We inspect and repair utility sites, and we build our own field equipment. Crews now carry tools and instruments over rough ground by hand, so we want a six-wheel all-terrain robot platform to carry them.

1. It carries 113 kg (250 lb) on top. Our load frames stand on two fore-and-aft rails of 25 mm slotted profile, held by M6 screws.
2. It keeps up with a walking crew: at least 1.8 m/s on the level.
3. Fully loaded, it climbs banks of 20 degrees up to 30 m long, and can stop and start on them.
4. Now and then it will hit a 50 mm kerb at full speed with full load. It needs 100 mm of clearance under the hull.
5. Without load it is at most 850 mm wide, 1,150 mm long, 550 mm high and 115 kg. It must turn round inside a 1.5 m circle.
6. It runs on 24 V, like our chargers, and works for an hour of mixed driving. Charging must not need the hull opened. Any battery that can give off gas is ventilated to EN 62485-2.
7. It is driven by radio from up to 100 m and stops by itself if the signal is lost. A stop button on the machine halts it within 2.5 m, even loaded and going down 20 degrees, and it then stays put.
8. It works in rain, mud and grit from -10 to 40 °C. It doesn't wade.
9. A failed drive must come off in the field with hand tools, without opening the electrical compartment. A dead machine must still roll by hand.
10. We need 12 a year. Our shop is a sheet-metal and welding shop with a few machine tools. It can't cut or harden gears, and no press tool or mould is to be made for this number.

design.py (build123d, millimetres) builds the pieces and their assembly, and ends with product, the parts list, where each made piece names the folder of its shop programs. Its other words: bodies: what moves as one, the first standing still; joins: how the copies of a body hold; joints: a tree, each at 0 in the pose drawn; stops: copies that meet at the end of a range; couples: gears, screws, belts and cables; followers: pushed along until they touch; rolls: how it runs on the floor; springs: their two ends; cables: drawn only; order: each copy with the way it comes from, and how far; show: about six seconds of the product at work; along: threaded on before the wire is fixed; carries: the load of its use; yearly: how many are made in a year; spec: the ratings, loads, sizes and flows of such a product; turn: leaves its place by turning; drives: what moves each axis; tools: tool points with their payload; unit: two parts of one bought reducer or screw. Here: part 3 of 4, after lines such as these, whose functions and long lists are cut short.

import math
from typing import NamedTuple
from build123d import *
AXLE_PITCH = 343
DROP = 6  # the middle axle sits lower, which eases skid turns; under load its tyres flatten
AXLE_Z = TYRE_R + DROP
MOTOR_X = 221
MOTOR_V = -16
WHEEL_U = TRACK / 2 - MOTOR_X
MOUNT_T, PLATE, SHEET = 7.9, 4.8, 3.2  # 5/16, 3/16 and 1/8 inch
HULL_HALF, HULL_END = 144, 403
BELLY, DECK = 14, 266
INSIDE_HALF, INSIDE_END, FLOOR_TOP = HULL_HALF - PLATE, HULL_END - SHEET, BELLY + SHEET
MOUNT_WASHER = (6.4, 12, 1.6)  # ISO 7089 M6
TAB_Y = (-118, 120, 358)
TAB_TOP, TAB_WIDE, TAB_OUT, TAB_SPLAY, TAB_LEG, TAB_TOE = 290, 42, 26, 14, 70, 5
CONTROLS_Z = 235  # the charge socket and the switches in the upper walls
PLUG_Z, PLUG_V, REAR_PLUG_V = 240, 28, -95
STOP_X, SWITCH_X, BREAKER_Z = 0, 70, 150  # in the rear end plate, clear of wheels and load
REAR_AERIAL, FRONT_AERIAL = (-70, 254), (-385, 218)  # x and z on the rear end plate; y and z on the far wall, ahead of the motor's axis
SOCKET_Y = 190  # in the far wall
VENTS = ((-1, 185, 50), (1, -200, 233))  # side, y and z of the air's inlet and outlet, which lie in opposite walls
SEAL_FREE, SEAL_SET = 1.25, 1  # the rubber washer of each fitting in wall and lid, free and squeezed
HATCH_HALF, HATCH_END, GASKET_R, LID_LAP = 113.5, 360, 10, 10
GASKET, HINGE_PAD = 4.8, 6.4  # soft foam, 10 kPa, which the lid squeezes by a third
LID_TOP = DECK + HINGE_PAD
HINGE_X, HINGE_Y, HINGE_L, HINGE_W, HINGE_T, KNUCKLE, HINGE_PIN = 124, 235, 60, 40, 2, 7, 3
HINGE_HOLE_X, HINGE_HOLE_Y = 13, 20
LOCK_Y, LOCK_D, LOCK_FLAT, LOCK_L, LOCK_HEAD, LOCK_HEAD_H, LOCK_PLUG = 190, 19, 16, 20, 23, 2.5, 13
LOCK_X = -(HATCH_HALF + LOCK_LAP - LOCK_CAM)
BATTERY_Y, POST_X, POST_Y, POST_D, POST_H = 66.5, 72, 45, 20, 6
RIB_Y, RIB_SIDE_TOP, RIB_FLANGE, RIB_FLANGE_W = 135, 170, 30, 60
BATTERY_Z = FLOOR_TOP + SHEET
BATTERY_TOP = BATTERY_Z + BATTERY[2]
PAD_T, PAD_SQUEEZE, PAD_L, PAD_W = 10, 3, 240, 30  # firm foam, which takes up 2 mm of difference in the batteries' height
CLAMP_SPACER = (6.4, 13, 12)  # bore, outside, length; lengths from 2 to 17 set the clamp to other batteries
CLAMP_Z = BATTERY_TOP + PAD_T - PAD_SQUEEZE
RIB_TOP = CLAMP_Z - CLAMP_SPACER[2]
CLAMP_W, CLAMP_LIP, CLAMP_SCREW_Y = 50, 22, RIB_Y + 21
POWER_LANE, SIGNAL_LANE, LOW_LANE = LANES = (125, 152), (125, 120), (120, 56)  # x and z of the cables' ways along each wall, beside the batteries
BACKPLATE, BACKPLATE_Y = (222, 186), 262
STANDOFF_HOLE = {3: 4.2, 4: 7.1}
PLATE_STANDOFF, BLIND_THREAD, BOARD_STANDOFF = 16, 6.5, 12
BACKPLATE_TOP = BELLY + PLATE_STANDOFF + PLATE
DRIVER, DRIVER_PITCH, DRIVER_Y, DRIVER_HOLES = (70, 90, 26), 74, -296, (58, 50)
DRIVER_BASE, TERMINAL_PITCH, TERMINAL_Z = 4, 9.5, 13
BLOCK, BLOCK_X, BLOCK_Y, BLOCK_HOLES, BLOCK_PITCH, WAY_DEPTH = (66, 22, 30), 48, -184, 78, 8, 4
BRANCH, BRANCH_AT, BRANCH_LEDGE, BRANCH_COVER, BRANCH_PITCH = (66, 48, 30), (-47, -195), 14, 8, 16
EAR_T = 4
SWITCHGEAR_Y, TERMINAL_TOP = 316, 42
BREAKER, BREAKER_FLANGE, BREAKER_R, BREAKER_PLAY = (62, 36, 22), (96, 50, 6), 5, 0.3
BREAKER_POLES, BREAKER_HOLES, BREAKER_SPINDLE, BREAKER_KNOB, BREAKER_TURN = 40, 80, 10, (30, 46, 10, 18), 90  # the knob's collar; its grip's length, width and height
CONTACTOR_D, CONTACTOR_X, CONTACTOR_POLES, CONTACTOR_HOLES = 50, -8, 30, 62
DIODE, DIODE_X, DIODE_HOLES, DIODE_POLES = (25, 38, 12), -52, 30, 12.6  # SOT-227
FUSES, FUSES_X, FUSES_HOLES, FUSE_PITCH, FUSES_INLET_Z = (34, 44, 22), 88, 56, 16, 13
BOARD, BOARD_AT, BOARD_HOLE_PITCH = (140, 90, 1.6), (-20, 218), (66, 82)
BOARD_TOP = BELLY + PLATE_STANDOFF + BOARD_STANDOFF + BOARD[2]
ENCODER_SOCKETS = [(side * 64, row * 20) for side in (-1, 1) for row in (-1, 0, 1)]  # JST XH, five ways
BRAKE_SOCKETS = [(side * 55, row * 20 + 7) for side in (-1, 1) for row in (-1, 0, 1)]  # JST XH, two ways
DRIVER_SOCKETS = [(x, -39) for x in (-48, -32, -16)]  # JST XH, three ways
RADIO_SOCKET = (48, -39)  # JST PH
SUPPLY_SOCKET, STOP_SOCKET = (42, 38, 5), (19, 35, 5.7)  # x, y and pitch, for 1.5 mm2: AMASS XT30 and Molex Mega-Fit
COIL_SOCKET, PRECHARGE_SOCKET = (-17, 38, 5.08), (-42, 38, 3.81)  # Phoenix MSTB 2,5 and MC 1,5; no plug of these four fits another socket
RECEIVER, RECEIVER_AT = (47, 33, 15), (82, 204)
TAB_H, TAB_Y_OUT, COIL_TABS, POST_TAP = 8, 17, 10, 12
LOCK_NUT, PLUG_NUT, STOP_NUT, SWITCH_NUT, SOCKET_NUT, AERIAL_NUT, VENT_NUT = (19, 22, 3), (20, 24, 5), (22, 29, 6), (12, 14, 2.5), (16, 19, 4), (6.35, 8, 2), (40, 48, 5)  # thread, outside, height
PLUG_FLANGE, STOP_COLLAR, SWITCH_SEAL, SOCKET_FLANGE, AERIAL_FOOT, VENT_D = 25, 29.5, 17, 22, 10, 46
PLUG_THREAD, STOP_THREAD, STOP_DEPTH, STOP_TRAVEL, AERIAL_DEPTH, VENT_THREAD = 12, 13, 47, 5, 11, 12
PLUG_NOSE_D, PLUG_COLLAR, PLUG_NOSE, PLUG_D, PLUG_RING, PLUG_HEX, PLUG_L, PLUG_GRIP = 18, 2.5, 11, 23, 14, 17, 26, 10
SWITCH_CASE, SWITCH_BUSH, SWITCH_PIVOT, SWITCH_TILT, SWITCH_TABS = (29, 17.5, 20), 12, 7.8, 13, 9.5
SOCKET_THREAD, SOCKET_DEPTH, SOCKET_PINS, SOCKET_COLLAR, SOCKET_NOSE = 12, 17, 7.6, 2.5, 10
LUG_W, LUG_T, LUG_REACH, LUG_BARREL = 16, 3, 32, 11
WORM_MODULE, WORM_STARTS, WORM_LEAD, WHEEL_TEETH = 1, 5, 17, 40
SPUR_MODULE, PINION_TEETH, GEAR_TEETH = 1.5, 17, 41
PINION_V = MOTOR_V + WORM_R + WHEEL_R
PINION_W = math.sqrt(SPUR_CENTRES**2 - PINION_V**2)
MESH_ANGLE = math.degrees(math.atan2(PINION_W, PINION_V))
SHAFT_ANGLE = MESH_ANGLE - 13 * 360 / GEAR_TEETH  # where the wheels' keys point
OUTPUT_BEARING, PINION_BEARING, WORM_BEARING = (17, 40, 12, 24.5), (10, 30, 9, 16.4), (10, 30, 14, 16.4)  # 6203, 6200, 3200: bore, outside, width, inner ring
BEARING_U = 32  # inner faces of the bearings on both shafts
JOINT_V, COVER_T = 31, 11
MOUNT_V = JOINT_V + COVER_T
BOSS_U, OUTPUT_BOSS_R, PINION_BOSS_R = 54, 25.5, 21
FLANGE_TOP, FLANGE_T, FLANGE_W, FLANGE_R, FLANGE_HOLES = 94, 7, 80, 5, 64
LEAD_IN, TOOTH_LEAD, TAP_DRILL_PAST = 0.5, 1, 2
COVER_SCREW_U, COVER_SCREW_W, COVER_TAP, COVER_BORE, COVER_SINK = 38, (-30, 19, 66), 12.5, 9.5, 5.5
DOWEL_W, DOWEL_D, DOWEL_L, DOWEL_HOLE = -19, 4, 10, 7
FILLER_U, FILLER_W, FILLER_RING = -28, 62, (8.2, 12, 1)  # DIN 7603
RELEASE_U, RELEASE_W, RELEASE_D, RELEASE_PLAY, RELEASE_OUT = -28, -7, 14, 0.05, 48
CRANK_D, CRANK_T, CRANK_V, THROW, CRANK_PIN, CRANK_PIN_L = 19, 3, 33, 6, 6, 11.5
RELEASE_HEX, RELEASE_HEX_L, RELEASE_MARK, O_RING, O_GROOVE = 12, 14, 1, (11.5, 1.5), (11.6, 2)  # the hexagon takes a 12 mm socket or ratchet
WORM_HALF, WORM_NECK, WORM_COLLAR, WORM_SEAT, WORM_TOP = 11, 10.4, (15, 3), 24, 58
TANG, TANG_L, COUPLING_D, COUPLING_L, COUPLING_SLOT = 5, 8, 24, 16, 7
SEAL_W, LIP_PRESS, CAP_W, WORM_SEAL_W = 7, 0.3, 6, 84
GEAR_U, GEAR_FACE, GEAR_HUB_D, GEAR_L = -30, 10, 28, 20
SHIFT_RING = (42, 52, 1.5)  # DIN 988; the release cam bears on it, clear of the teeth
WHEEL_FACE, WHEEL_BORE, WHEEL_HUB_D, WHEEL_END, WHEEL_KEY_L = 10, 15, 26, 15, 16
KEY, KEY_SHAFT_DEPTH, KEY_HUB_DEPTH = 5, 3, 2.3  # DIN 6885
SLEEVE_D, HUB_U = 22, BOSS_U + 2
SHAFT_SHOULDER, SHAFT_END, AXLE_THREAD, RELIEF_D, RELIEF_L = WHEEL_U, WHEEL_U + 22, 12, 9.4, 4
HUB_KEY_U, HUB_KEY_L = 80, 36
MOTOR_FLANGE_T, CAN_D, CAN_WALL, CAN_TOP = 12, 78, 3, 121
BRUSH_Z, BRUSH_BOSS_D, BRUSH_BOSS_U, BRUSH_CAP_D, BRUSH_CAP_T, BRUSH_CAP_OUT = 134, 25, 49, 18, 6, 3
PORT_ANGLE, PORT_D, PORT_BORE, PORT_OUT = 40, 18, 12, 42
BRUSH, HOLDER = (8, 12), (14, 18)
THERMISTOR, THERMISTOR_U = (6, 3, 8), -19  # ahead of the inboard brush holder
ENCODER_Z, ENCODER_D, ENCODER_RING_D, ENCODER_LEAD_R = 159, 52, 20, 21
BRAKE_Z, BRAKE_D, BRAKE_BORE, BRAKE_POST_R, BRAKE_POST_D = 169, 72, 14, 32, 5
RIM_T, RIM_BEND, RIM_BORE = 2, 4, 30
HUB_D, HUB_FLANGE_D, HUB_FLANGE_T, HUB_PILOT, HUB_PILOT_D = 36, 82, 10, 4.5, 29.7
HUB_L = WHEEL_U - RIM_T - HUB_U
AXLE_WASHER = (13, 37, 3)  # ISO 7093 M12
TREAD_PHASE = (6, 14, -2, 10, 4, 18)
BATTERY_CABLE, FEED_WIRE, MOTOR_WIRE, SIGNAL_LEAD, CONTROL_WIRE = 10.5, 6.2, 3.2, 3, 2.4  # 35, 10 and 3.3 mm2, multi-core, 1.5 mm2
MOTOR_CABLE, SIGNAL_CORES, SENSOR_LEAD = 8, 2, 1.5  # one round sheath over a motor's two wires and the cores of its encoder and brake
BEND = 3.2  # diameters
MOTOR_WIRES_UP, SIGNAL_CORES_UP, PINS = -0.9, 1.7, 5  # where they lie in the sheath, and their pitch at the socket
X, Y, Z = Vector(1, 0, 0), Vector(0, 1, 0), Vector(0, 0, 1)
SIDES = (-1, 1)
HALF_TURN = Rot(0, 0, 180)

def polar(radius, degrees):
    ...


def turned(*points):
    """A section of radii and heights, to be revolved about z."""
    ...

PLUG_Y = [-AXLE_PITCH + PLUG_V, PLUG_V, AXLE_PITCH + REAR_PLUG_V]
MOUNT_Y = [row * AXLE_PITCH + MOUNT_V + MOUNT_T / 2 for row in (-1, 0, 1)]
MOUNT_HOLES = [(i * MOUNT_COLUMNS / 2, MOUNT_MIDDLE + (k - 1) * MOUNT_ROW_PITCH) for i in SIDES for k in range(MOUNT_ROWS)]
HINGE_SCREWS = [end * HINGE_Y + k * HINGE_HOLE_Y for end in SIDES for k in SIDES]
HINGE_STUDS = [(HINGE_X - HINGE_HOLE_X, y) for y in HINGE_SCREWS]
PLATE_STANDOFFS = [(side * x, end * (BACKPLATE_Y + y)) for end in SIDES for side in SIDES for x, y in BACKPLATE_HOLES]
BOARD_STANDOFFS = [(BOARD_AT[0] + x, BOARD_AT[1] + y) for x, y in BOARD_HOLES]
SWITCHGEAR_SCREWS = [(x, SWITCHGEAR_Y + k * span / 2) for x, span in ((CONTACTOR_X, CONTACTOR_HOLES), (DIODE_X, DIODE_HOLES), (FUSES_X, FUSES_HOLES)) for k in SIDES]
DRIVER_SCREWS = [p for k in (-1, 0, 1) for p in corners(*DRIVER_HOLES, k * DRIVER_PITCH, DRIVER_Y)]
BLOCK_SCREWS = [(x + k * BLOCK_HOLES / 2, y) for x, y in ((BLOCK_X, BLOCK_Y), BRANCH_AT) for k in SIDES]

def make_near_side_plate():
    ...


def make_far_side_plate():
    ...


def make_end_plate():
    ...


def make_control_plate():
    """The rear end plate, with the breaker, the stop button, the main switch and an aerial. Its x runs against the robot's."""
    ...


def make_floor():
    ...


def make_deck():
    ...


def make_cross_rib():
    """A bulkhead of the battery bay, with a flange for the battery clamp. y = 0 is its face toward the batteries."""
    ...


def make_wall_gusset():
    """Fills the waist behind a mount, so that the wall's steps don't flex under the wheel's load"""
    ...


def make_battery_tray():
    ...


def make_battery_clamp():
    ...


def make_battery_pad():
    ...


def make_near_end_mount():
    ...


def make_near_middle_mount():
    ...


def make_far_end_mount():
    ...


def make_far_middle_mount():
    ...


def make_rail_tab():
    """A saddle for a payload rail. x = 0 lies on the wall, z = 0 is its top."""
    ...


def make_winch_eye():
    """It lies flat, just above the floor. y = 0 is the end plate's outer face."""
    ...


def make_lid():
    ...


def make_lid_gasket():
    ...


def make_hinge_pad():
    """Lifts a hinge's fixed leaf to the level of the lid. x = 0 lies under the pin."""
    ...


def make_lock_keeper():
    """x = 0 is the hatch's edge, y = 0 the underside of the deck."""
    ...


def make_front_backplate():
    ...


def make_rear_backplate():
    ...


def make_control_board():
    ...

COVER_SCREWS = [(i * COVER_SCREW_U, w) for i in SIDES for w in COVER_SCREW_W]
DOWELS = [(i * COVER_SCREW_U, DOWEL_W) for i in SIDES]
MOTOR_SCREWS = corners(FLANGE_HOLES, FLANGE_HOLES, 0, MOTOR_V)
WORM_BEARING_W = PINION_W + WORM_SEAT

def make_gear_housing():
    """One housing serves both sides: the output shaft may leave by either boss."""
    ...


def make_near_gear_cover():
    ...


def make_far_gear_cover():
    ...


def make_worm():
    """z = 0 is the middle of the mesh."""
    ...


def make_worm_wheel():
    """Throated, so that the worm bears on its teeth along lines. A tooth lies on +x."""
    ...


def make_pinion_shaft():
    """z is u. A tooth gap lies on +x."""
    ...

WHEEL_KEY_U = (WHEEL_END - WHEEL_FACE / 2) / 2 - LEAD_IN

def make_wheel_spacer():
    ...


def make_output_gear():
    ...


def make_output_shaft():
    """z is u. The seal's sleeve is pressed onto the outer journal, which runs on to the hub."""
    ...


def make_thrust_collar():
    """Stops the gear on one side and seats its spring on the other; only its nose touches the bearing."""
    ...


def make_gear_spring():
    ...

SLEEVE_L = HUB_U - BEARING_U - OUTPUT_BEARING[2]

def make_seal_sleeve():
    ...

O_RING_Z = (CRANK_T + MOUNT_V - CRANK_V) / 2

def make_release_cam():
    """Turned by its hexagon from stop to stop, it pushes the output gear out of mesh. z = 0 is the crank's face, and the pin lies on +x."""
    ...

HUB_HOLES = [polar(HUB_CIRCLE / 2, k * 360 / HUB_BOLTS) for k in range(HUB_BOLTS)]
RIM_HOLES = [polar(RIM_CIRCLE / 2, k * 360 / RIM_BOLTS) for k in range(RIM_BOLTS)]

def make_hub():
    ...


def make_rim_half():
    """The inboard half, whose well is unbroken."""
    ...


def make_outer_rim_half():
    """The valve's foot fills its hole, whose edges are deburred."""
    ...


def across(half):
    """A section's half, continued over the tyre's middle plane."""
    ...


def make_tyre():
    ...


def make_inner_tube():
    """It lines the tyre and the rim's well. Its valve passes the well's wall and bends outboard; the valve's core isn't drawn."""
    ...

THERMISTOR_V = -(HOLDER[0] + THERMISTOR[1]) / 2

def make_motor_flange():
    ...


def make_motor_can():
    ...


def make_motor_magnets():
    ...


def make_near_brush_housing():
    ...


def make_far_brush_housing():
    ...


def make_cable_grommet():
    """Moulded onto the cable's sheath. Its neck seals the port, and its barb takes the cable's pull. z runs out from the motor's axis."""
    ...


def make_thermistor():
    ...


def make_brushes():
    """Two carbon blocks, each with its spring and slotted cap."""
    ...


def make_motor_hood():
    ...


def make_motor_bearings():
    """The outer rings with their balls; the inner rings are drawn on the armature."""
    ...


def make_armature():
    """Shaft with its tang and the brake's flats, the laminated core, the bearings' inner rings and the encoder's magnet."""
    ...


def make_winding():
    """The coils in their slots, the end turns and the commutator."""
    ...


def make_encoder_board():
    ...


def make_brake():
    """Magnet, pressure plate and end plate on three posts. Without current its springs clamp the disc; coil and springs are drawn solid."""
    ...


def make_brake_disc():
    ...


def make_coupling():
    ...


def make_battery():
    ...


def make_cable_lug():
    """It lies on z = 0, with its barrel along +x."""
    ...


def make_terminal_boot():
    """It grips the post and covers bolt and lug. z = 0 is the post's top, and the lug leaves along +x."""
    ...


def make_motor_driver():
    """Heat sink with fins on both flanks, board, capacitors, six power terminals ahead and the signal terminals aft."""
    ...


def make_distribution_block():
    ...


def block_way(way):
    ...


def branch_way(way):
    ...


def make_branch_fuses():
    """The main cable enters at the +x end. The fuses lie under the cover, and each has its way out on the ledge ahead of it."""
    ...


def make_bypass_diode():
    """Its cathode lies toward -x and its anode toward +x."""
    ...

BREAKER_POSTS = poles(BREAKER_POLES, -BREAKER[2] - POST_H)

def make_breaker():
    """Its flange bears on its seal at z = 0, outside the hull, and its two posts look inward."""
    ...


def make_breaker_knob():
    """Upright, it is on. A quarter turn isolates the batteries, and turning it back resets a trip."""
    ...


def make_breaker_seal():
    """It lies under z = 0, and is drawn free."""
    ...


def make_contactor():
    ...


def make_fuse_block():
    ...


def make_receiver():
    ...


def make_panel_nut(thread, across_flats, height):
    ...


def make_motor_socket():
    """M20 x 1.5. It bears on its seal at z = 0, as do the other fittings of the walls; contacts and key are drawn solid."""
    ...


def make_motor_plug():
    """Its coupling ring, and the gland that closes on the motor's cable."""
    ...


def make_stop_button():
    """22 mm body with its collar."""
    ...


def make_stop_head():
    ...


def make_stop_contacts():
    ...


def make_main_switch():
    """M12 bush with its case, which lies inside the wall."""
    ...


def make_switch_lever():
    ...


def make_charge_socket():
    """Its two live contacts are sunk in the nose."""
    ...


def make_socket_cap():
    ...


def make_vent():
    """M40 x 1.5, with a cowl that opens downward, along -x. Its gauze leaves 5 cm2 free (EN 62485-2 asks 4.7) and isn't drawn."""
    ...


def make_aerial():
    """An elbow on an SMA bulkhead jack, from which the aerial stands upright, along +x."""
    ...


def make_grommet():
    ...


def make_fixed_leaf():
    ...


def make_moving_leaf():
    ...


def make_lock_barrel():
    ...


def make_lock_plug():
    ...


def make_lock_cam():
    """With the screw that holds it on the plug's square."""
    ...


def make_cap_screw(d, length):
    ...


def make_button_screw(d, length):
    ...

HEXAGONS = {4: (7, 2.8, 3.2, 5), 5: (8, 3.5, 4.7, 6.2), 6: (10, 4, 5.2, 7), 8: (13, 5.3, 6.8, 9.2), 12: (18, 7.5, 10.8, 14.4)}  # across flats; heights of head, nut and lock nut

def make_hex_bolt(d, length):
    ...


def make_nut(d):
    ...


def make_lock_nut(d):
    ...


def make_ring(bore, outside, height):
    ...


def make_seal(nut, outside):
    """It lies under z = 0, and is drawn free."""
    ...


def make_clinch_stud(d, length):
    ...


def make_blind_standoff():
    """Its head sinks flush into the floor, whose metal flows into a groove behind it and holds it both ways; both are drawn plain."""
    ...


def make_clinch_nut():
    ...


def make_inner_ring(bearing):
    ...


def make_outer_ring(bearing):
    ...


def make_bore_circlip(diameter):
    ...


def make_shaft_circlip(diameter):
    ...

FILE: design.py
def make_shaft_seal(shaft, outside):
    """The air side lies on z = 0. Its lip is drawn free."""
    r, h, w = shaft / 2, (outside - shaft) / 2, SEAL_W
    case = [(0.93, 0), (1, 0.1), (1, 0.9), (0.93, 1), (0.76, 1), (0.72, 0.95), (0.72, 0.28)]
    lip = [(0.3, 0.28), (0.25, 0.42), (0.38, 0.6), (0.36, 0.88), (0.23, 0.95), (-LIP_PRESS / w, 0.72), (0.205, 0.28), (0.22, 0)]
    with BuildPart() as seal:
        revolve(turned(*[(r + a * h, b * w) for a, b in case], *[(r + a * w, b * w) for a, b in lip]))
    return seal.part


def make_bore_cap(diameter):
    """The closed side lies on z = 0."""
    r = diameter / 2
    with BuildPart() as cap:
        revolve(turned((0, 0), (r - LEAD_IN, 0), (r, LEAD_IN), (r, CAP_W - LEAD_IN), (r - LEAD_IN, CAP_W), (r - 1.5, CAP_W), (r - 1.5, 1.5), (0, 1.5)))
    return cap.part


def make_parallel_key(length):
    with BuildPart() as key:
        with BuildSketch():
            SlotOverall(length, KEY)
        extrude(amount=KEY)
    return key.part


def make_o_ring():
    with BuildPart() as o_ring:
        Torus(sum(O_RING) / 2, O_RING[1] / 2)
    return o_ring.part


# ======================================================================== Where the pieces sit

HULL = Pos(0, 0, AXLE_Z)
ENDS = [HULL * Rot(0, 0, turn) for turn in (180, 0)]  # front, rear
WORM_RATIO, SPUR_RATIO = WHEEL_TEETH / WORM_STARTS, GEAR_TEETH / PINION_TEETH
PINION_ANGLE = MESH_ANGLE + 180
WORM_ANGLE = 90 - 180 / WORM_STARTS + MESH_ANGLE * WORM_RATIO
KEY_WAY = Vector(0, *polar(1, SHAFT_ANGLE))


def facing(point, way, x_dir=None):
    return Location(Plane(Vector(point), x_dir=x_dir, z_dir=way))


def on_hull(points, z):
    return [HULL * Pos(x, y, z) for x, y in points]


def in_wall(y, side=1, depth=-SEAL_SET, way=1, z=CONTROLS_Z):
    """On a side wall, `depth` in from its outer face; as a rule on top of a seal."""
    return HULL * facing((side * (HULL_HALF - depth), y, z), side * way * X, Z)


def in_rear(x, depth=-SEAL_SET, way=1, z=CONTROLS_Z):
    """The same on the rear end plate."""
    return HULL * facing((x, HULL_END - depth, z), way * Y, Z)


def aerials(depths=(-SEAL_SET, -SEAL_SET), way=1):
    return [in_wall(FRONT_AERIAL[0], 1, depths[0], way, FRONT_AERIAL[1]), in_rear(REAR_AERIAL[0], depths[1], way, REAR_AERIAL[1])]


class Drive(NamedTuple):
    number: int
    side: int
    row: int

    @property
    def hand(self):
        return "Near" if self.side < 0 else "Far"

    @property
    def name(self):
        return f"{self.hand.lower()} {('front', 'middle', 'rear')[self.row + 1]}"

    @property
    def drop(self):
        return 0 if self.row else DROP

    @property
    def out(self):
        return self.side * X

    def at(self, u=0, v=0, w=0):
        return Vector(self.side * (MOTOR_X + u), self.row * AXLE_PITCH + v, AXLE_Z - self.drop + w)

    def axle(self, u, way=1):
        return facing(self.at(u), way * self.out, KEY_WAY)

    def pinion(self, u, way=1):
        return facing(self.at(u, PINION_V, PINION_W), way * self.out, (0, *polar(1, PINION_ANGLE)))

    def upright(self, w, turn=0, way=1):
        return facing(self.at(0, MOTOR_V, w), way * Z, (*polar(1, turn), 0))

    def aft(self, u, v, w):
        return facing(self.at(u, v, w), Y, -self.out)

    def port(self):
        across, aft = polar(1, PORT_ANGLE)
        return facing(self.at(0, MOTOR_V, FLANGE_TOP + BRUSH_Z), aft * Y - across * self.out, Z)

    def own(self, *pieces, each=1):
        """The names of this drive's copies."""
        return [f"{piece}-{(self.number - 1) * each + k + 1}" for piece in pieces for k in range(each)]

    def handed(self, piece):
        return f"{self.hand} {piece}-{self.row + 2}"


DRIVES = [Drive(3 * k + row + 2, side, row) for k, side in enumerate(SIDES) for row in (-1, 0, 1)]
NEAR, FAR = DRIVES[:3], DRIVES[3:]
CASES = [Pos(d.at()) for d in DRIVES]
MOTORS = [d.upright(FLANGE_TOP) for d in DRIVES]
ARMATURES = [d.upright(FLANGE_TOP, WORM_ANGLE + 90) for d in DRIVES]
AXLE_BEARINGS = [d.axle(way * BEARING_U, way) for d in DRIVES for way in SIDES]
PINION_BEARINGS = [d.pinion(way * BEARING_U, way) for d in DRIVES for way in SIDES]
WORM_BEARINGS = [d.upright(WORM_BEARING_W) for d in DRIVES]
TYRES = [facing(d.at(WHEEL_U), X, (0, *polar(1, phase))) for d, phase in zip(DRIVES, TREAD_PHASE)]
TABS = [HULL * Pos(side * HULL_HALF, y, TAB_TOP) * Rot(0, 0, 90 - 90 * side) for side in SIDES for y in TAB_Y]
GUSSETS = [HULL * facing((0, y + side * PLATE / 2, 0), -side * Y, side * X) for side in SIDES for y in MOUNT_Y[:2]]  # the end plate backs the rear mounts
PLUGS = [in_wall(y, side, z=PLUG_Z) for side in SIDES for y in PLUG_Y]
BREAKER_AT = in_rear(STOP_X, z=BREAKER_Z)
BREAKER_SCREWS = [BREAKER_Z + end * BREAKER_HOLES / 2 for end in SIDES]
SWITCH_DEPTH = SHEET + SEAL_SET
HINGES = [(HINGE_X, end * HINGE_Y) for end in SIDES]
LOCKS = [HULL * Pos(LOCK_X, end * LOCK_Y, LID_TOP + SEAL_SET) * Rot(0, 0, 180) for end in SIDES]
BATTERIES = [end * Pos(0, BATTERY_Y, BATTERY_Z) for end in ENDS]
POST_TOP, POLE_TOP = BATTERY_TOP + POST_H, BACKPLATE_TOP + TERMINAL_TOP
POSTS = [(side * POST_X, end * (BATTERY_Y + POST_Y)) for end in SIDES for side in SIDES]  # the front battery's plus, 0 V, the rear battery's minus, +24 V
POST_LUGS = [HULL * Pos(x, y, POST_TOP) * Rot(0, 0, 90 if x * y > 0 else -90) for x, y in POSTS]
BREAKER_LUGS = [facing((BREAKER_AT * Pos(post)).position, -Y, X) for post in BREAKER_POSTS[::-1]]  # in, out
POLES = [(CONTACTOR_X - side * CONTACTOR_POLES / 2, SWITCHGEAR_Y) for side in SIDES]  # in, out
POLE_LUGS = [place * Rot(0, 0, turn) for place, turn in zip(on_hull(POLES, POLE_TOP), (0, 215))]
BOOTS = [*POST_LUGS, *BREAKER_LUGS]
GROMMETS = [(end, side, lane) for end in SIDES for side in SIDES for lane in LANES]


def key_seat(diameter, middle):
    return facing((diameter / 2 - KEY_SHAFT_DEPTH, 0, middle), X, Z)


def placed(piece, places):
    return [place * piece for place in places]


if __name__ == "__main__":
    assembly = Compound(children=[
        HULL * Pos(0, 0, BELLY) * make_floor(),  # Floor-1
        HULL * make_near_side_plate(),  # Near side plate-1
        HULL * make_far_side_plate(),  # Far side plate-1
        ENDS[0] * facing((0, INSIDE_END, 0), Y, -X) * make_end_plate(),  # End plate-1
        ENDS[1] * facing((0, INSIDE_END, 0), Y, -X) * make_control_plate(),  # Control plate-1
        HULL * Pos(0, 0, DECK - SHEET) * make_deck(),  # Deck-1
        *placed(make_cross_rib(), [end * Pos(0, RIB_Y) for end in ENDS]),  # Cross rib
        *placed(make_wall_gusset(), GUSSETS),  # Wall gusset
        HULL * Pos(0, 0, FLOOR_TOP) * make_battery_tray(),  # Battery tray-1
        *placed(make_near_end_mount(), [HULL * Pos(0, end * AXLE_PITCH) for end in SIDES]),  # Near end mount
        HULL * make_near_middle_mount(),  # Near middle mount-1
        *placed(make_far_end_mount(), [HULL * Pos(0, end * AXLE_PITCH) for end in SIDES]),  # Far end mount
        HULL * make_far_middle_mount(),  # Far middle mount-1
        *placed(make_rail_tab(), TABS),  # Rail tab
        *placed(make_winch_eye(), [end * Pos(0, HULL_END, FLOOR_TOP) for end in ENDS]),  # Winch eye
        *placed(make_hinge_pad(), on_hull(HINGES, DECK)),  # Hinge pad
        *placed(make_lock_keeper(), [HULL * facing((-HATCH_HALF, end * LOCK_Y, DECK - SHEET), -Y, X) for end in SIDES]),  # Lock keeper

        HULL * Pos(0, 0, LID_TOP - SHEET) * make_lid(),  # Lid-1
        HULL * Pos(0, 0, LID_TOP - SHEET - GASKET) * make_lid_gasket(),  # Lid gasket-1
        *placed(make_fixed_leaf(), on_hull(HINGES, LID_TOP)),  # Fixed leaf
        *placed(make_moving_leaf(), on_hull(HINGES, LID_TOP)),  # Moving leaf
        *placed(make_button_screw(4, 6), on_hull([(HINGE_X + HINGE_HOLE_X, y) for y in HINGE_SCREWS], LID_TOP + HINGE_T)),  # Hinge screw
        *placed(make_clinch_stud(4, 10), on_hull(HINGE_STUDS, LID_TOP - SHEET)),  # Hinge stud
        *placed(make_nut(4), on_hull(HINGE_STUDS, LID_TOP + HINGE_T)),  # Hinge nut
        *placed(make_lock_barrel(), LOCKS),  # Lock barrel
        *placed(make_lock_plug(), LOCKS),  # Lock plug
        *placed(make_lock_cam(), LOCKS),  # Lock cam
        *placed(make_panel_nut(*LOCK_NUT), [lock * facing((0, 0, -SEAL_SET - SHEET), -Z) for lock in LOCKS]),  # Lock barrel nut
        *placed(make_seal(LOCK_NUT, LOCK_HEAD), LOCKS),  # Lock seal

        *placed(make_gear_housing(), CASES),  # Gear housing
        *placed(make_near_gear_cover(), CASES[:3]),  # Near gear cover
        *placed(make_far_gear_cover(), CASES[3:]),  # Far gear cover
        *placed(make_ring(0, DOWEL_D, DOWEL_L), [d.aft(u, JOINT_V - DOWEL_HOLE + 1, w) for d in DRIVES for u, w in DOWELS]),  # Dowel
        *placed(make_cap_screw(5, 16), [d.aft(u, MOUNT_V - COVER_SINK, w) for d in DRIVES for u, w in COVER_SCREWS]),  # Cover screw
        *placed(make_button_screw(8, 10), [d.aft(FILLER_U, MOUNT_V + FILLER_RING[2], FILLER_W) for d in DRIVES]),  # Filler screw
        *placed(make_ring(*FILLER_RING), [d.aft(FILLER_U, MOUNT_V, FILLER_W) for d in DRIVES]),  # Filler ring
        *placed(make_ring(*MOUNT_WASHER), [d.aft(u, MOUNT_V + MOUNT_T, w) for d in DRIVES for u, w in MOUNT_HOLES]),  # Mount washer
        *placed(make_cap_screw(6, 20), [d.aft(u, MOUNT_V + MOUNT_T + MOUNT_WASHER[2], w) for d in DRIVES for u, w in MOUNT_HOLES]),  # Mount screw

        *placed(make_worm(), [d.upright(PINION_W, WORM_ANGLE) for d in DRIVES]),  # Worm
        *placed(make_inner_ring(WORM_BEARING), WORM_BEARINGS),  # Worm bearing inner ring
        *placed(make_outer_ring(WORM_BEARING), WORM_BEARINGS),  # Worm bearing outer ring
        *placed(make_shaft_circlip(WORM_BEARING[0]), [b * Pos(0, 0, WORM_BEARING[2]) for b in WORM_BEARINGS]),  # Worm circlip

        *placed(make_bore_circlip(WORM_BEARING[1]), [b * Pos(0, 0, WORM_BEARING[2]) for b in WORM_BEARINGS]),  # Worm bearing circlip
        *placed(make_shaft_seal(*WORM_BEARING[:2]), [d.upright(WORM_SEAL_W + SEAL_W, way=-1) for d in DRIVES]),  # Worm seal
        *placed(make_coupling(), [d.upright(PINION_W + WORM_TOP - COUPLING_SLOT, WORM_ANGLE) for d in DRIVES]),  # Coupling

        *placed(make_pinion_shaft(), [d.pinion(0) for d in DRIVES]),  # Pinion shaft
        *placed(make_worm_wheel(), [d.pinion(0) for d in DRIVES]),  # Worm wheel
        *placed(make_parallel_key(WHEEL_KEY_L), [d.pinion(0) * key_seat(WHEEL_BORE, WHEEL_KEY_U) for d in DRIVES]),  # Worm wheel key
        *placed(make_wheel_spacer(), [d.pinion(WHEEL_END) for d in DRIVES]),  # Wheel spacer
        *placed(make_inner_ring(PINION_BEARING), PINION_BEARINGS),  # Pinion bearing inner ring
        *placed(make_outer_ring(PINION_BEARING), PINION_BEARINGS),  # Pinion bearing outer ring
        *placed(make_bore_circlip(PINION_BEARING[1]), [b * Pos(0, 0, PINION_BEARING[2]) for b in PINION_BEARINGS]),  # Pinion bearing circlip
        *placed(make_bore_cap(PINION_BEARING[1]), [d.pinion(way * BOSS_U, -way) for d in DRIVES for way in SIDES]),  # Pinion cap

        *placed(make_output_shaft(), [d.axle(0) for d in DRIVES]),  # Output shaft
        *placed(make_output_gear(), [d.axle(GEAR_U) for d in DRIVES]),  # Output gear
        *placed(make_ring(*SHIFT_RING), [d.axle(GEAR_U) for d in DRIVES]),  # Shift ring
        *placed(make_gear_spring(), [d.axle(GEAR_U + GEAR_L) for d in DRIVES]),  # Gear spring
        *placed(make_thrust_collar(), [d.axle(-way * GEAR_U, way) for d in DRIVES for way in SIDES]),  # Thrust collar
        *placed(make_inner_ring(OUTPUT_BEARING), AXLE_BEARINGS),  # Axle bearing inner ring
        *placed(make_outer_ring(OUTPUT_BEARING), AXLE_BEARINGS),  # Axle bearing outer ring
        *placed(make_bore_circlip(OUTPUT_BEARING[1]), [b * Pos(0, 0, OUTPUT_BEARING[2]) for b in AXLE_BEARINGS]),  # Axle bearing circlip
        *placed(make_bore_cap(OUTPUT_BEARING[1]), [d.axle(-BOSS_U) for d in DRIVES]),  # Axle cap
        *placed(make_seal_sleeve(), [d.axle(HUB_U - SLEEVE_L) for d in DRIVES]),  # Seal sleeve
        *placed(make_shaft_seal(SLEEVE_D, OUTPUT_BEARING[1]), [d.axle(BOSS_U - 1, -1) for d in DRIVES]),  # Axle seal
        *placed(make_release_cam(), [d.aft(RELEASE_U, CRANK_V, RELEASE_W) for d in DRIVES]),  # Release cam
        *placed(make_o_ring(), [d.aft(RELEASE_U, CRANK_V + O_RING_Z, RELEASE_W) for d in DRIVES]),  # Release O-ring
        *placed(make_shaft_circlip(RELEASE_D), [d.aft(RELEASE_U, MOUNT_V, RELEASE_W) for d in DRIVES]),  # Release circlip

        *placed(make_motor_flange(), MOTORS),  # Motor flange
        *placed(make_motor_can(), MOTORS),  # Motor can
        *placed(make_motor_magnets(), MOTORS),  # Motor magnets
        *placed(make_near_brush_housing(), MOTORS[:3]),  # Near brush housing
        *placed(make_far_brush_housing(), MOTORS[3:]),  # Far brush housing
        *placed(make_brushes(), MOTORS),  # Brushes
        *placed(make_cable_grommet(), [d.port() for d in DRIVES]),  # Cable grommet
        *placed(make_thermistor(), [Pos(d.at(THERMISTOR_U, MOTOR_V + THERMISTOR_V, FLANGE_TOP + BRUSH_Z)) for d in DRIVES]),  # Thermistor
        *placed(make_motor_bearings(), MOTORS),  # Motor bearings
        *placed(make_encoder_board(), MOTORS),  # Encoder board
        *placed(make_brake(), MOTORS),  # Brake
        *placed(make_brake_disc(), ARMATURES),  # Brake disc
        *placed(make_motor_hood(), MOTORS),  # Motor hood
        *placed(make_armature(), ARMATURES),  # Armature
        *placed(make_winding(), ARMATURES),  # Winding
        *placed(make_cap_screw(5, 20), [Pos(d.at(u, v, FLANGE_TOP + MOTOR_FLANGE_T)) for d in DRIVES for u, v in MOTOR_SCREWS]),  # Motor screw

        *placed(make_parallel_key(HUB_KEY_L), [d.axle(0) * key_seat(OUTPUT_BEARING[0], HUB_KEY_U) for d in DRIVES]),  # Hub key
        *placed(make_hub(), [d.axle(HUB_U) for d in DRIVES]),  # Hub
        *placed(make_rim_half(), [d.axle(WHEEL_U, -1) for d in DRIVES]),  # Rim half
        *placed(make_outer_rim_half(), [d.axle(WHEEL_U) for d in DRIVES]),  # Outer rim half
        *placed(make_tyre(), TYRES),  # Tyre
        *placed(make_inner_tube(), [d.axle(WHEEL_U) for d in DRIVES]),  # Inner tube
        *placed(make_hex_bolt(6, 20), [d.axle(WHEEL_U - RIM_T, -1) * Pos(x, -y) for d in DRIVES for x, y in RIM_HOLES]),  # Rim bolt
        *placed(make_lock_nut(6), [d.axle(WHEEL_U + RIM_T) * Pos(x, y) for d in DRIVES for x, y in RIM_HOLES]),  # Rim nut
        *placed(make_hex_bolt(8, 16), [d.axle(WHEEL_U + RIM_T) * Pos(x, y) for d in DRIVES for x, y in HUB_HOLES]),  # Hub bolt
        *placed(make_ring(*AXLE_WASHER), [d.axle(HUB_U + HUB_L + HUB_PILOT) for d in DRIVES]),  # Axle washer
        *placed(make_lock_nut(AXLE_THREAD), [d.axle(HUB_U + HUB_L + HUB_PILOT + AXLE_WASHER[2]) for d in DRIVES]),  # Axle nut

        *placed(make_battery(), BATTERIES),  # Battery
        HULL * Pos(0, 0, CLAMP_Z) * make_battery_clamp(),  # Battery clamp-1
        HULL * Pos(0, 0, CLAMP_Z - PAD_T) * make_battery_pad(),  # Battery pad-1
        *placed(make_cap_screw(6, 30), [end * Pos(0, CLAMP_SCREW_Y, CLAMP_Z + SHEET) for end in ENDS]),  # Clamp screw
        *placed(make_ring(*CLAMP_SPACER), [end * Pos(0, CLAMP_SCREW_Y, RIB_TOP) for end in ENDS]),  # Clamp spacer
        *placed(make_clinch_nut(), [end * facing((0, CLAMP_SCREW_Y, RIB_TOP - SHEET), -Z) for end in ENDS]),  # Clinch nut
        *placed(make_cable_lug(), BOOTS + POLE_LUGS),  # Cable lug
        *placed(make_hex_bolt(6, 12), [lug * Pos(0, 0, LUG_T) for lug in BOOTS + POLE_LUGS]),  # Terminal bolt
        *placed(make_terminal_boot(), BOOTS),  # Terminal boot

        *placed(make_blind_standoff(), on_hull(PLATE_STANDOFFS, BELLY)),  # Backplate standoff
        HULL * Pos(0, -BACKPLATE_Y, BACKPLATE_TOP - PLATE) * make_front_backplate(),  # Front backplate-1
        HULL * Pos(0, BACKPLATE_Y, BACKPLATE_TOP - PLATE) * make_rear_backplate(),  # Rear backplate-1
        *placed(make_button_screw(4, 10), on_hull(PLATE_STANDOFFS, BACKPLATE_TOP)),  # Backplate screw
        HULL * Pos(CONTACTOR_X, SWITCHGEAR_Y, BACKPLATE_TOP) * HALF_TURN * make_contactor(),  # Contactor-1
        HULL * Pos(DIODE_X, SWITCHGEAR_Y, BACKPLATE_TOP) * HALF_TURN * make_bypass_diode(),  # Bypass diode-1
        HULL * Pos(FUSES_X, SWITCHGEAR_Y, BACKPLATE_TOP) * HALF_TURN * make_fuse_block(),  # Fuse block-1
        *placed(make_button_screw(4, 8), on_hull(SWITCHGEAR_SCREWS, BACKPLATE_TOP + EAR_T)),  # Switchgear screw
        *placed(make_ring(3, STANDOFF_HOLE[3], BOARD_STANDOFF), on_hull(BOARD_STANDOFFS, BACKPLATE_TOP - PLATE)),  # Board standoff
        HULL * Pos(*BOARD_AT, BOARD_TOP - BOARD[2]) * make_control_board(),  # Control board-1
        *placed(make_button_screw(3, 6), on_hull(BOARD_STANDOFFS, BOARD_TOP)),  # Board screw
        HULL * Pos(*RECEIVER_AT, BACKPLATE_TOP) * make_receiver(),  # Receiver-1
        *placed(make_motor_driver(), [HULL * Pos(row * DRIVER_PITCH, DRIVER_Y, BACKPLATE_TOP) * HALF_TURN for row in (-1, 0, 1)]),  # Motor driver
        *placed(make_button_screw(4, 8), on_hull(DRIVER_SCREWS, BACKPLATE_TOP + DRIVER_BASE)),  # Driver screw
        HULL * Pos(BLOCK_X, BLOCK_Y, BACKPLATE_TOP) * HALF_TURN * make_distribution_block(),  # Distribution block-1
        HULL * Pos(*BRANCH_AT, BACKPLATE_TOP) * HALF_TURN * make_branch_fuses(),  # Branch fuses-1
        *placed(make_button_screw(4, 8), on_hull(BLOCK_SCREWS, BACKPLATE_TOP + EAR_T)),  # Block screw

        *placed(make_grommet(), [ENDS[end > 0] * facing((end * side * x, RIB_Y, z), Y) for end, side, (x, z) in GROMMETS]),  # Grommet
        *placed(make_motor_socket(), PLUGS),  # Motor socket
        *placed(make_motor_plug(), PLUGS),  # Motor plug
        *placed(make_panel_nut(*PLUG_NUT), [plug * facing((0, 0, -SEAL_SET - PLATE), -Z) for plug in PLUGS]),  # Motor socket nut
        *placed(make_seal(PLUG_NUT, PLUG_FLANGE), PLUGS),  # Motor socket seal
        BREAKER_AT * make_breaker(),  # Breaker-1
        BREAKER_AT * Pos(0, 0, BREAKER_FLANGE[2]) * make_breaker_knob(),  # Breaker knob-1
        BREAKER_AT * make_breaker_seal(),  # Breaker seal-1
        *placed(make_button_screw(5, 20), [in_rear(STOP_X, -SEAL_SET - BREAKER_FLANGE[2], z=z) for z in BREAKER_SCREWS]),  # Breaker screw
        *placed(make_lock_nut(5), [in_rear(STOP_X, SHEET, -1, z) for z in BREAKER_SCREWS]),  # Breaker nut
        in_rear(STOP_X) * make_stop_button(),  # Stop button-1
        in_rear(STOP_X) * make_stop_head(),  # Stop button head-1
        in_rear(STOP_X, SHEET, -1) * make_ring(*STOP_NUT),  # Stop button nut-1
        in_rear(STOP_X) * make_stop_contacts(),  # Stop button contacts-1
        in_rear(STOP_X) * make_seal(STOP_NUT, STOP_COLLAR),  # Stop button seal-1
        in_rear(SWITCH_X, SWITCH_DEPTH) * make_main_switch(),  # Main switch-1
        in_rear(SWITCH_X, SWITCH_DEPTH) * make_switch_lever(),  # Main switch lever-1
        in_rear(SWITCH_X, 0) * make_panel_nut(*SWITCH_NUT),  # Main switch nut-1
        in_rear(SWITCH_X, SWITCH_DEPTH, -1) * make_seal(SWITCH_NUT, SWITCH_SEAL),  # Main switch seal-1
        in_wall(SOCKET_Y) * make_charge_socket(),  # Charge socket-1
        in_wall(SOCKET_Y) * make_socket_cap(),  # Charge socket cap-1
        in_wall(SOCKET_Y, 1, PLATE, -1) * make_panel_nut(*SOCKET_NUT),  # Charge socket nut-1
        in_wall(SOCKET_Y) * make_seal(SOCKET_NUT, SOCKET_FLANGE),  # Charge socket seal-1
        *placed(make_aerial(), aerials()),  # Aerial
        *placed(make_panel_nut(*AERIAL_NUT), aerials((PLATE, SHEET), -1)),  # Aerial nut
        *placed(make_seal(AERIAL_NUT, AERIAL_FOOT), aerials()),  # Aerial seal
        *placed(make_vent(), [in_wall(y, side, z=z) for side, y, z in VENTS]),  # Vent
        *placed(make_ring(*VENT_NUT), [in_wall(y, side, PLATE, -1, z) for side, y, z in VENTS]),  # Vent nut
        *placed(make_seal(VENT_NUT, VENT_D), [in_wall(y, side, z=z) for side, y, z in VENTS]),  # Vent seal
    ])


# ======================================================================== Cables inside the hull
# Thin wires end in crimped rings, spades and keyed plugs, which aren't drawn, and leads that lie against each other are drawn unflattened

RED, BLACK, GREY, BLUE = "red plastic", "black plastic", "grey plastic", "blue plastic"
PORT_BEND, LOOP = 62, ((-65, 33, 200), (-23, 102, 143), (-24, 63, 227), (-23, PLUG_V, PLUG_Z))  # u, v, w from the motor to its plug
REAR_PORT_BEND, REAR_LOOP = 57, ((-52, 37, 240), (-39, 52, 296), (-46, -26, 273), (-7, REAR_PLUG_V, PLUG_Z))  # round the rail tab
SHEATH_END = 36  # inside the grommet
DROP_X, LANE_END, LANE_SPREAD, BREAKER_BEND_X = 110, RIB_Y + 24, 4.2, 73
OVER_BATTERIES, TERMINAL_BEND_Y, BOARD_RUN, LOW_RUN, FEED_RUN, HIGH_RUN = 215, -229, 72, 84, 96, 120
BLOCK_FLOOR, TERMINAL_Y, TERMINAL_AT = BACKPLATE_TOP + BLOCK[2] - WAY_DEPTH, DRIVER_Y + DRIVER[1] / 2, BACKPLATE_TOP + TERMINAL_Z


def cable(d, finish, *way):
    """A cable that runs straight between the corners of `way`, in the hull's heights, and is bent round each."""
    way = [Vector(point) + Z * AXLE_Z for point in way]
    legs = [(b - a).normalized() for a, b in zip(way, way[1:])]
    through = [(way[0], legs[0])]
    for corner, before, after in zip(way[1:], legs, legs[1:]):
        cut = BEND * d * math.tan(math.radians(before.get_angle(after)) / 2)
        if cut > 0.1:
            through += [(corner - before * cut, before), (corner + after * cut, after)]
    through.append((way[-1], legs[-1]))
    return {"d": d, "finish": finish, "through": [["hull", list(point), list(heading)] for point, heading in through]}


def side_by_side(way, across, up):
    """The way of one lead of a bundle, which starts `across` and `up` from the bundle's middle."""
    way = [Vector(point) for point in way]
    legs = [(b - a).normalized() for a, b in zip(way, way[1:])]
    offset = Z.cross(legs[0]) * across + Z * up
    points = [way[0] + offset]
    for corner, before, after in zip(way[1:], legs, [*legs[1:], legs[-1]]):
        offset -= before * (offset.dot(before + after) / before.dot(before + after))
        points.append(corner + offset)
    return points


def lane(side, which, slot, *ys):
    """Along the wall through the ribs' grommets, in one of six places."""
    (x, z), (dx, dz) = which, polar(LANE_SPREAD, 60 * slot)
    return [(side * (x + dx), y, z + dz) for y in ys]


def down_to(x, y, top, end):
    return [(x, y, top), (x, y, end)]


def to_board(socket, top, pin=0):
    """To the middle of a socket, or to one of the two pins of a large one."""
    return down_to(BOARD_AT[0] + socket[0] + (pin and pin * socket[2] / 2), BOARD_AT[1] + socket[1], top, BOARD_TOP)


def to_block(way, top):
    return down_to(BLOCK_X - block_way(way), BLOCK_Y, top, BLOCK_FLOOR)


def to_branch(way, top):
    return down_to(BRANCH_AT[0] - branch_way(way)[0], BRANCH_AT[1] - branch_way(way)[1], top, BLOCK_FLOOR)


def to_driver(row, terminal, top):
    """Terminals from +x: M1A, M1B, B-, B+, M2A, M2B."""
    x = row * DRIVER_PITCH - (terminal - 2.5) * TERMINAL_PITCH
    return [*down_to(x, TERMINAL_BEND_Y, top, TERMINAL_AT), (x, TERMINAL_Y, TERMINAL_AT)]


def from_wall(y, z, depth, bend_x):
    return [(HULL_HALF - depth, y, z), (bend_x, y, z)]


def from_rear(x, z, depth, bend_y):
    return [(x, HULL_END - depth, z), (x, bend_y, z)]


def from_lug(place, straight):
    return [(place * Pos(LUG_REACH + run, 0, LUG_BARREL / 2)).position - Z * AXLE_Z for run in (0, straight)]


def motor_leads(d):
    """From the two brushes, the encoder and the brake into one sheath, which leaves by the grommet and loops to the plug; and the thermistor's lead to the encoder board."""
    height = FLANGE_TOP + BRUSH_Z - d.drop
    on_port = lambda r: (-polar(r, PORT_ANGLE)[0], MOTOR_V + polar(r, PORT_ANGLE)[1], height)
    plug = (HULL_HALF + SEAL_SET + PLUG_L - PLUG_GRIP - MOTOR_X, PLUG_Y[d.row + 1] - d.row * AXLE_PITCH, PLUG_Z)
    loop = [on_port(REAR_PORT_BEND), *REAR_LOOP] if d.row > 0 else [on_port(PORT_BEND), *LOOP]
    core = lambda r, across, up: side_by_side([on_port(r), on_port(SHEATH_END)], across, up)
    outer, inner = [core(ENCODER_LEAD_R + 4, side * MOTOR_WIRE / 2, MOTOR_WIRES_UP) for side in SIDES]
    encoder, brake = [core(ENCODER_LEAD_R, side * SIGNAL_CORES / 2, SIGNAL_CORES_UP) for side in SIDES]
    holder = lambda u: (u, MOTOR_V + HOLDER[0] / 2, height + MOTOR_WIRES_UP)
    rise = lambda lead, z: [lead[0] + Z * (z - BRUSH_Z - SIGNAL_CORES_UP), *lead]
    leads = [
        (MOTOR_CABLE, [on_port(SHEATH_END), *loop, plug]),
        (MOTOR_WIRE, [holder(24), (4, MOTOR_V + 24, outer[0].Z), *outer]), (MOTOR_WIRE, [holder(inner[0].X), *inner]),
        (SIGNAL_CORES, rise(encoder, ENCODER_Z)), (SIGNAL_CORES, rise(brake, BRAKE_Z)),
        (SENSOR_LEAD, down_to(THERMISTOR_U, MOTOR_V + THERMISTOR_V, height + ENCODER_Z - BRUSH_Z, height + THERMISTOR[2] / 2))]
    return [cable(size, BLACK, *[(d.side * (MOTOR_X + u), d.row * AXLE_PITCH + v, w) for u, v, w in lead]) for size, lead in leads]


def motor_loom(d):
    """From the socket in the wall to the driver and to the board's encoder and brake sockets."""
    y, leads = PLUG_Y[d.row + 1], []
    pin = lambda k, up: [(d.side * x, y - (k - 0.5) * PINS, PLUG_Z + up * PINS / 2) for x in (HULL_HALF + SEAL_SET - PLUG_THREAD, DROP_X - up * PINS / 2)]
    for k in (0, 1):
        top = HIGH_RUN + 14 * (1 + d.row) + 6 * (1 - k)
        run = lane(d.side, POWER_LANE, (4 - k, 5 + k)[d.row], y - 30 - 8 * k, TERMINAL_BEND_Y + 48 - 24 * d.row - 8 * k) if d.row > -1 else [(*pin(k, -1)[1][:2], top)]
        leads.append(cable(MOTOR_WIRE, BLACK, *pin(k, -1), *run, *to_driver(d.row, 2 - 2 * d.side + k, top)))
    for k, (which, sockets) in enumerate(((SIGNAL_LANE, ENCODER_SOCKETS), (POWER_LANE, BRAKE_SOCKETS))):
        socket, top, start = sockets[d.number - 1], LOW_RUN + 6 * k, pin(1 - k, 1)
        drop_x, drop_y, _ = start[-1]
        run = [(drop_x, drop_y + 10, which[1] + 16), *lane(d.side, which, 2 + d.row if k else 4 - d.row, y + 40, LANE_END + 8 * (1 + d.row))] if d.row < 1 else []
        leads.append(cable(SIGNAL_LEAD, BLACK, *start, *run, (d.side * DROP_X, BOARD_AT[1] + socket[1], top), *to_board(socket, top)))
    return leads


def power_cables():
    link_a, minus, link_b, plus = POST_LUGS
    (lane_x, lane_z), ring_z, bolt = LOW_LANE, POLE_TOP + LUG_T + FEED_WIRE / 2, HEXAGONS[6][0] / 2
    cathode, anode = DIODE_X + DIODE_POLES / 2, DIODE_X - DIODE_POLES / 2
    aside = lambda lug: from_lug(lug, BREAKER_BEND_X - LUG_REACH - lug.position.X)
    from_pole = lambda angle, run: [Vector(*POLES[0], ring_z) + Vector(*polar(r, angle)) for r in (bolt, run)]
    back_to = lambda x, y, end, z: [(x, y, BACKPLATE_TOP + z), (x, SWITCHGEAR_Y + end, BACKPLATE_TOP + z)]
    cables = [
        cable(BATTERY_CABLE, RED, *from_lug(plus, 50), *aside(BREAKER_LUGS[0])[::-1]),
        cable(BATTERY_CABLE, RED, *aside(BREAKER_LUGS[1]), *aside(POLE_LUGS[0])[::-1]),
        cable(BATTERY_CABLE, BLACK, *from_lug(link_a, 30), (-POST_X, 0, OVER_BATTERIES), *from_lug(link_b, 30)[::-1]),
        cable(BATTERY_CABLE, BLACK, from_lug(minus, 0)[0], *to_block(0, POST_TOP + LUG_BARREL / 2)),
        cable(BATTERY_CABLE, RED, *from_lug(POLE_LUGS[1], 15), (-lane_x, 262, lane_z), (-lane_x, BRANCH_AT[1], lane_z), (BRANCH_AT[0] - BRANCH[0] / 2 + WAY_DEPTH, BRANCH_AT[1], lane_z)),
        cable(FEED_WIRE, RED, *from_pole(40, 64), *back_to(FUSES_X, 372, FUSES[1] / 2 - WAY_DEPTH, FUSES_INLET_Z)),
        cable(FEED_WIRE, RED, *from_pole(92, 44), *back_to(cathode, 360, DIODE[1] / 4, DIODE[2] - 1)),
        cable(FEED_WIRE, RED, Vector(*POLES[1], ring_z) + Vector(*polar(bolt, 160)), *down_to(anode, SWITCHGEAR_Y + DIODE[1] / 8, ring_z, BACKPLATE_TOP + DIODE[2])),
    ]
    for row in (-1, 0, 1):
        cables.append(cable(FEED_WIRE, BLACK, *to_block(2 - row, FEED_RUN + 8 * row)[::-1], *to_driver(row, 2, FEED_RUN + 8 * row)))
        cables.append(cable(FEED_WIRE, RED, *to_branch(2 - row, FEED_RUN + 8 + 8 * row)[::-1], *to_driver(row, 3, FEED_RUN + 8 + 8 * row)))
    return cables


def control_wires():
    tab = lambda way, top: down_to(FUSES_X + way * FUSE_PITCH / 2, SWITCHGEAR_Y - TAB_Y_OUT, top, BACKPLATE_TOP + FUSES[2] + TAB_H)
    switch = lambda z: from_rear(SWITCH_X, CONTROLS_Z + z, SWITCH_DEPTH + SWITCH_CASE[2] + TAB_H, 350 - z)
    socket = lambda z: from_wall(SOCKET_Y, CONTROLS_Z + z, SOCKET_DEPTH - SEAL_SET, DROP_X - 10 - z)
    coax = lambda way, top: [*down_to(RECEIVER_AT[0] + 8, RECEIVER_AT[1] + way * (RECEIVER[1] / 2 + 12), top, BACKPLATE_TOP + RECEIVER[2] / 2), (RECEIVER_AT[0] + 8, RECEIVER_AT[1] + way * RECEIVER[1] / 2, BACKPLATE_TOP + RECEIVER[2] / 2)]
    wires = [
        cable(CONTROL_WIRE, RED, *tab(1, HIGH_RUN + 30)[::-1], *switch(-SWITCH_TABS)[::-1]),
        cable(CONTROL_WIRE, RED, *switch(0), (DROP_X, 296, HIGH_RUN + 40), (DROP_X - 10, 276, FEED_RUN), *to_board(SUPPLY_SOCKET, FEED_RUN, 1)),
        cable(CONTROL_WIRE, BLACK, *to_board(SUPPLY_SOCKET, BOARD_RUN, -1)[::-1], (BOARD_AT[0] + SUPPLY_SOCKET[0], 272, BOARD_RUN), (DROP_X, 272, BOARD_RUN), *lane(1, LOW_LANE, 0, 240, -LANE_END), *to_block(5, HIGH_RUN)),
        cable(CONTROL_WIRE, RED, *tab(-1, HIGH_RUN)[::-1], (DROP_X - 12, 260, HIGH_RUN + 20), *socket(-SOCKET_PINS / 2)[::-1]),
        cable(CONTROL_WIRE, BLACK, *socket(SOCKET_PINS / 2), (DROP_X - 14, SOCKET_Y - 6, HIGH_RUN), *lane(1, LOW_LANE, 2, LANE_END + 14, -LANE_END + 8), *to_block(6, HIGH_RUN + 8)),
        cable(CONTROL_WIRE, RED, *to_board(PRECHARGE_SOCKET, HIGH_RUN - 8, -1)[::-1], *lane(-1, SIGNAL_LANE, 3, 226, -LANE_END - 6), *to_branch(0, HIGH_RUN + 6)),
        cable(SIGNAL_LEAD, GREY, *down_to(RECEIVER_AT[0] + 6 - RECEIVER[0] / 2, RECEIVER_AT[1] - 12, BOARD_RUN, BACKPLATE_TOP + RECEIVER[2] - 2)[::-1], *to_board(RADIO_SOCKET, BOARD_RUN)),
        cable(CONTROL_WIRE, GREY, *from_wall(*FRONT_AERIAL, AERIAL_DEPTH - SEAL_SET, DROP_X + 8), *lane(1, SIGNAL_LANE, 1, -370, LANE_END), *coax(-1, HIGH_RUN - 10)),
        cable(CONTROL_WIRE, GREY, *from_rear(*REAR_AERIAL, AERIAL_DEPTH - SEAL_SET, 375), (REAR_AERIAL[0], 350, HIGH_RUN), *coax(1, HIGH_RUN - 10)),
    ]
    for k in SIDES:
        contacts = from_rear(STOP_X, CONTROLS_Z + 12 * k, STOP_DEPTH - SEAL_SET, 340 - 3 * k)
        wires.append(cable(CONTROL_WIRE, BLUE, *contacts, (STOP_X + 3 * k, 335 - 3 * k, HIGH_RUN + 20 + 3 * k), *to_board(STOP_SOCKET, HIGH_RUN + 20 + 3 * k, k)))
        wires.append(cable(CONTROL_WIRE, BLUE, *to_board(COIL_SOCKET, HIGH_RUN - 16, k)[::-1], *down_to(CONTACTOR_X + k * COIL_TABS / 2, SWITCHGEAR_Y + TAB_Y_OUT, HIGH_RUN - 16, POLE_TOP + 4)))
    for k, driver_socket in enumerate(DRIVER_SOCKETS):
        x, front, top = (k - 1) * DRIVER_PITCH, DRIVER_Y - DRIVER[1] / 2, HIGH_RUN + 6 + 6 * k
        run = lane(-1, SIGNAL_LANE, 2 - k, LANE_END + 4 + 12 * k, front - 16 - 5 * k)
        wires.append(cable(SIGNAL_LEAD, GREY, *to_board(driver_socket, top)[::-1], *run, *down_to(x, front - 16 - 5 * k, top, TERMINAL_AT), (x, front + 2, TERMINAL_AT)))
    return wires


# ======================================================================== Product

ALUMINIUM, LINER = "aluminium 5052-H32", "#262628 paint"  # textured bed liner
GEARMOTOR = ("wheelchair gearmotor, left or right hand: brushed DC motor 24 V 320 W 2300 rpm, worm and spur gearbox 19.3:1 greased for life, 120 rpm, 19 N m rated, 44 N m peak, "
             "17 mm keyed shaft, spring-applied brake 2.2 N m 24 V 8 W, Hall encoder, NTC thermistor, freewheel release, sheathed cable, IP54")
TYRE = "pneumatic tyre 13 x 5.00-6 with inner tube and TR87 bent valve, bar tread, 117 wide on a 3.25 inch rim"
HINGE = "machine hinge 60 x 40 x 2, blackened stainless steel, 2 holes a leaf"
LOCK = "weatherproof wing-handle cam lock 19 x 20, cam 35, keyed alike"
PLUG = "sealed keyed plug and panel socket M20, IP68, two contacts 40 A and seven 5 A, with screw ring and gland for an 8 mm cable"
STOP = "mushroom emergency stop 22 mm, IP65, latching, twist to release, one NC contact 10 A"
SWITCH = "sealed on-off toggle switch, M12 bush, 10 A 28 V DC"
SOCKET = "sealed two-pole charging socket with female contacts and screw cap, M16 panel thread, 10 A"
AERIAL = "right-angle aerial 2.4 GHz, 50 high, on an SMA bulkhead jack"
ISOLATOR = "panel-mount ignition-protected thermal circuit breaker 200 A 48 V DC, IP67, with a knob that switches and resets it"
VENT = "cowled vent M40 x 1.5 with stainless gauze, nylon"


def made(names, material, finish):
    return {name: {"folder": name.lower().replace(" ", "_"), "material": material, "finish": finish} for name in names}


def unit(name, material, finish, grams, *threads, **more):
    return {"bought": name, "material": material, "finish": finish, "grams": grams, **({"threads": list(threads)} if threads else {}), **more}


def thread(male, d, pitch, z0, z1, x=0, y=0):
    return {"male": male, "d": d, "pitch": pitch, "from": [x, y, z0], "to": [x, y, z1]}


def nut(name, sizes, pitch, material, finish, grams):
    return unit(name, material, finish, grams, thread(False, sizes[0], pitch, 0, sizes[2]))


def seal(nut, outside):
    return unit(f"flat sealing washer {nut[0]} x {outside} x {SEAL_FREE}, epdm", "rubber", "black rubber", 0.3)


def names(piece, last, first=1):
    return [f"{piece}-{k}" for k in range(first, last + 1)]


def put(copies, way=None, travel=0):
    step = {"put": [copies] if isinstance(copies, str) else copies}
    return {**step, "from": list(way), "travel": travel} if way else step

def along(copies, *moves):
    """The moves lead from its place outward."""
    return {**put(copies), "path": [list(move) for move in moves]}


def group(name, *steps):
    return {"group": name, "steps": list(steps)}


def joint(name, kind, on, at, axis, **more):
    return {"name": name, "type": kind, "on": on, "moves": name, "at": list(at), "axis": list(axis), **more}


GEARMOTOR_PARTS = {
    ("aluminium A380", "aluminium"): {"Gear housing": 740, "Near gear cover": 325, "Far gear cover": 325, "Motor flange": 240, "Near brush housing": 190, "Far brush housing": 190, "Filler ring": 0.2},
    ("hardened steel", "steel"): {
        "Worm": 53, "Pinion shaft": 125, "Output gear": 237, "Shift ring": 9, "Seal sleeve": 14, "Worm wheel key": 3, "Dowel": 1, "Motor bearings": 25,
        "Worm bearing inner ring": 14, "Worm bearing outer ring": 37, "Pinion bearing inner ring": 9, "Pinion bearing outer ring": 23, "Axle bearing inner ring": 18, "Axle bearing outer ring": 47},
    ("steel", "steel"): {"Wheel spacer": 27, "Thrust collar": 5, "Coupling": 20, "Armature": 760, "Brake": 430},
    ("steel", "zinc steel"): {"Output shaft": 309, "Cover screw": 3.6, "Motor screw": 4.2, "Filler screw": 7},
    ("steel", "black paint"): {"Motor can": 600},
    ("spring steel", "blackened steel"): {"Gear spring": 22, "Worm circlip": 0.3, "Release circlip": 0.6, "Worm bearing circlip": 2, "Pinion bearing circlip": 2, "Axle bearing circlip": 4.7},
    ("stainless steel", "stainless steel"): {"Release cam": 71},
    ("phosphor bronze", "bronze"): {"Worm wheel": 147},
    ("copper", "copper"): {"Winding": 600},
    ("rubber", "black rubber"): {"Worm seal": 9, "Axle seal": 11, "Pinion cap": 7, "Axle cap": 11, "Release O-ring": 0.1, "Cable grommet": 1.3},
    ("ferrite", "dark grey paint"): {"Motor magnets": 420},
    ("carbon", BLACK): {"Brushes": 20},
    ("phenolic friction lining", BLACK): {"Brake disc": 15},
    ("epoxy", BLACK): {"Thermistor": 0.3},
    ("FR4", "green plastic"): {"Encoder board": 8},
    ("ABS", "#262628 plastic"): {"Motor hood": 35},
}
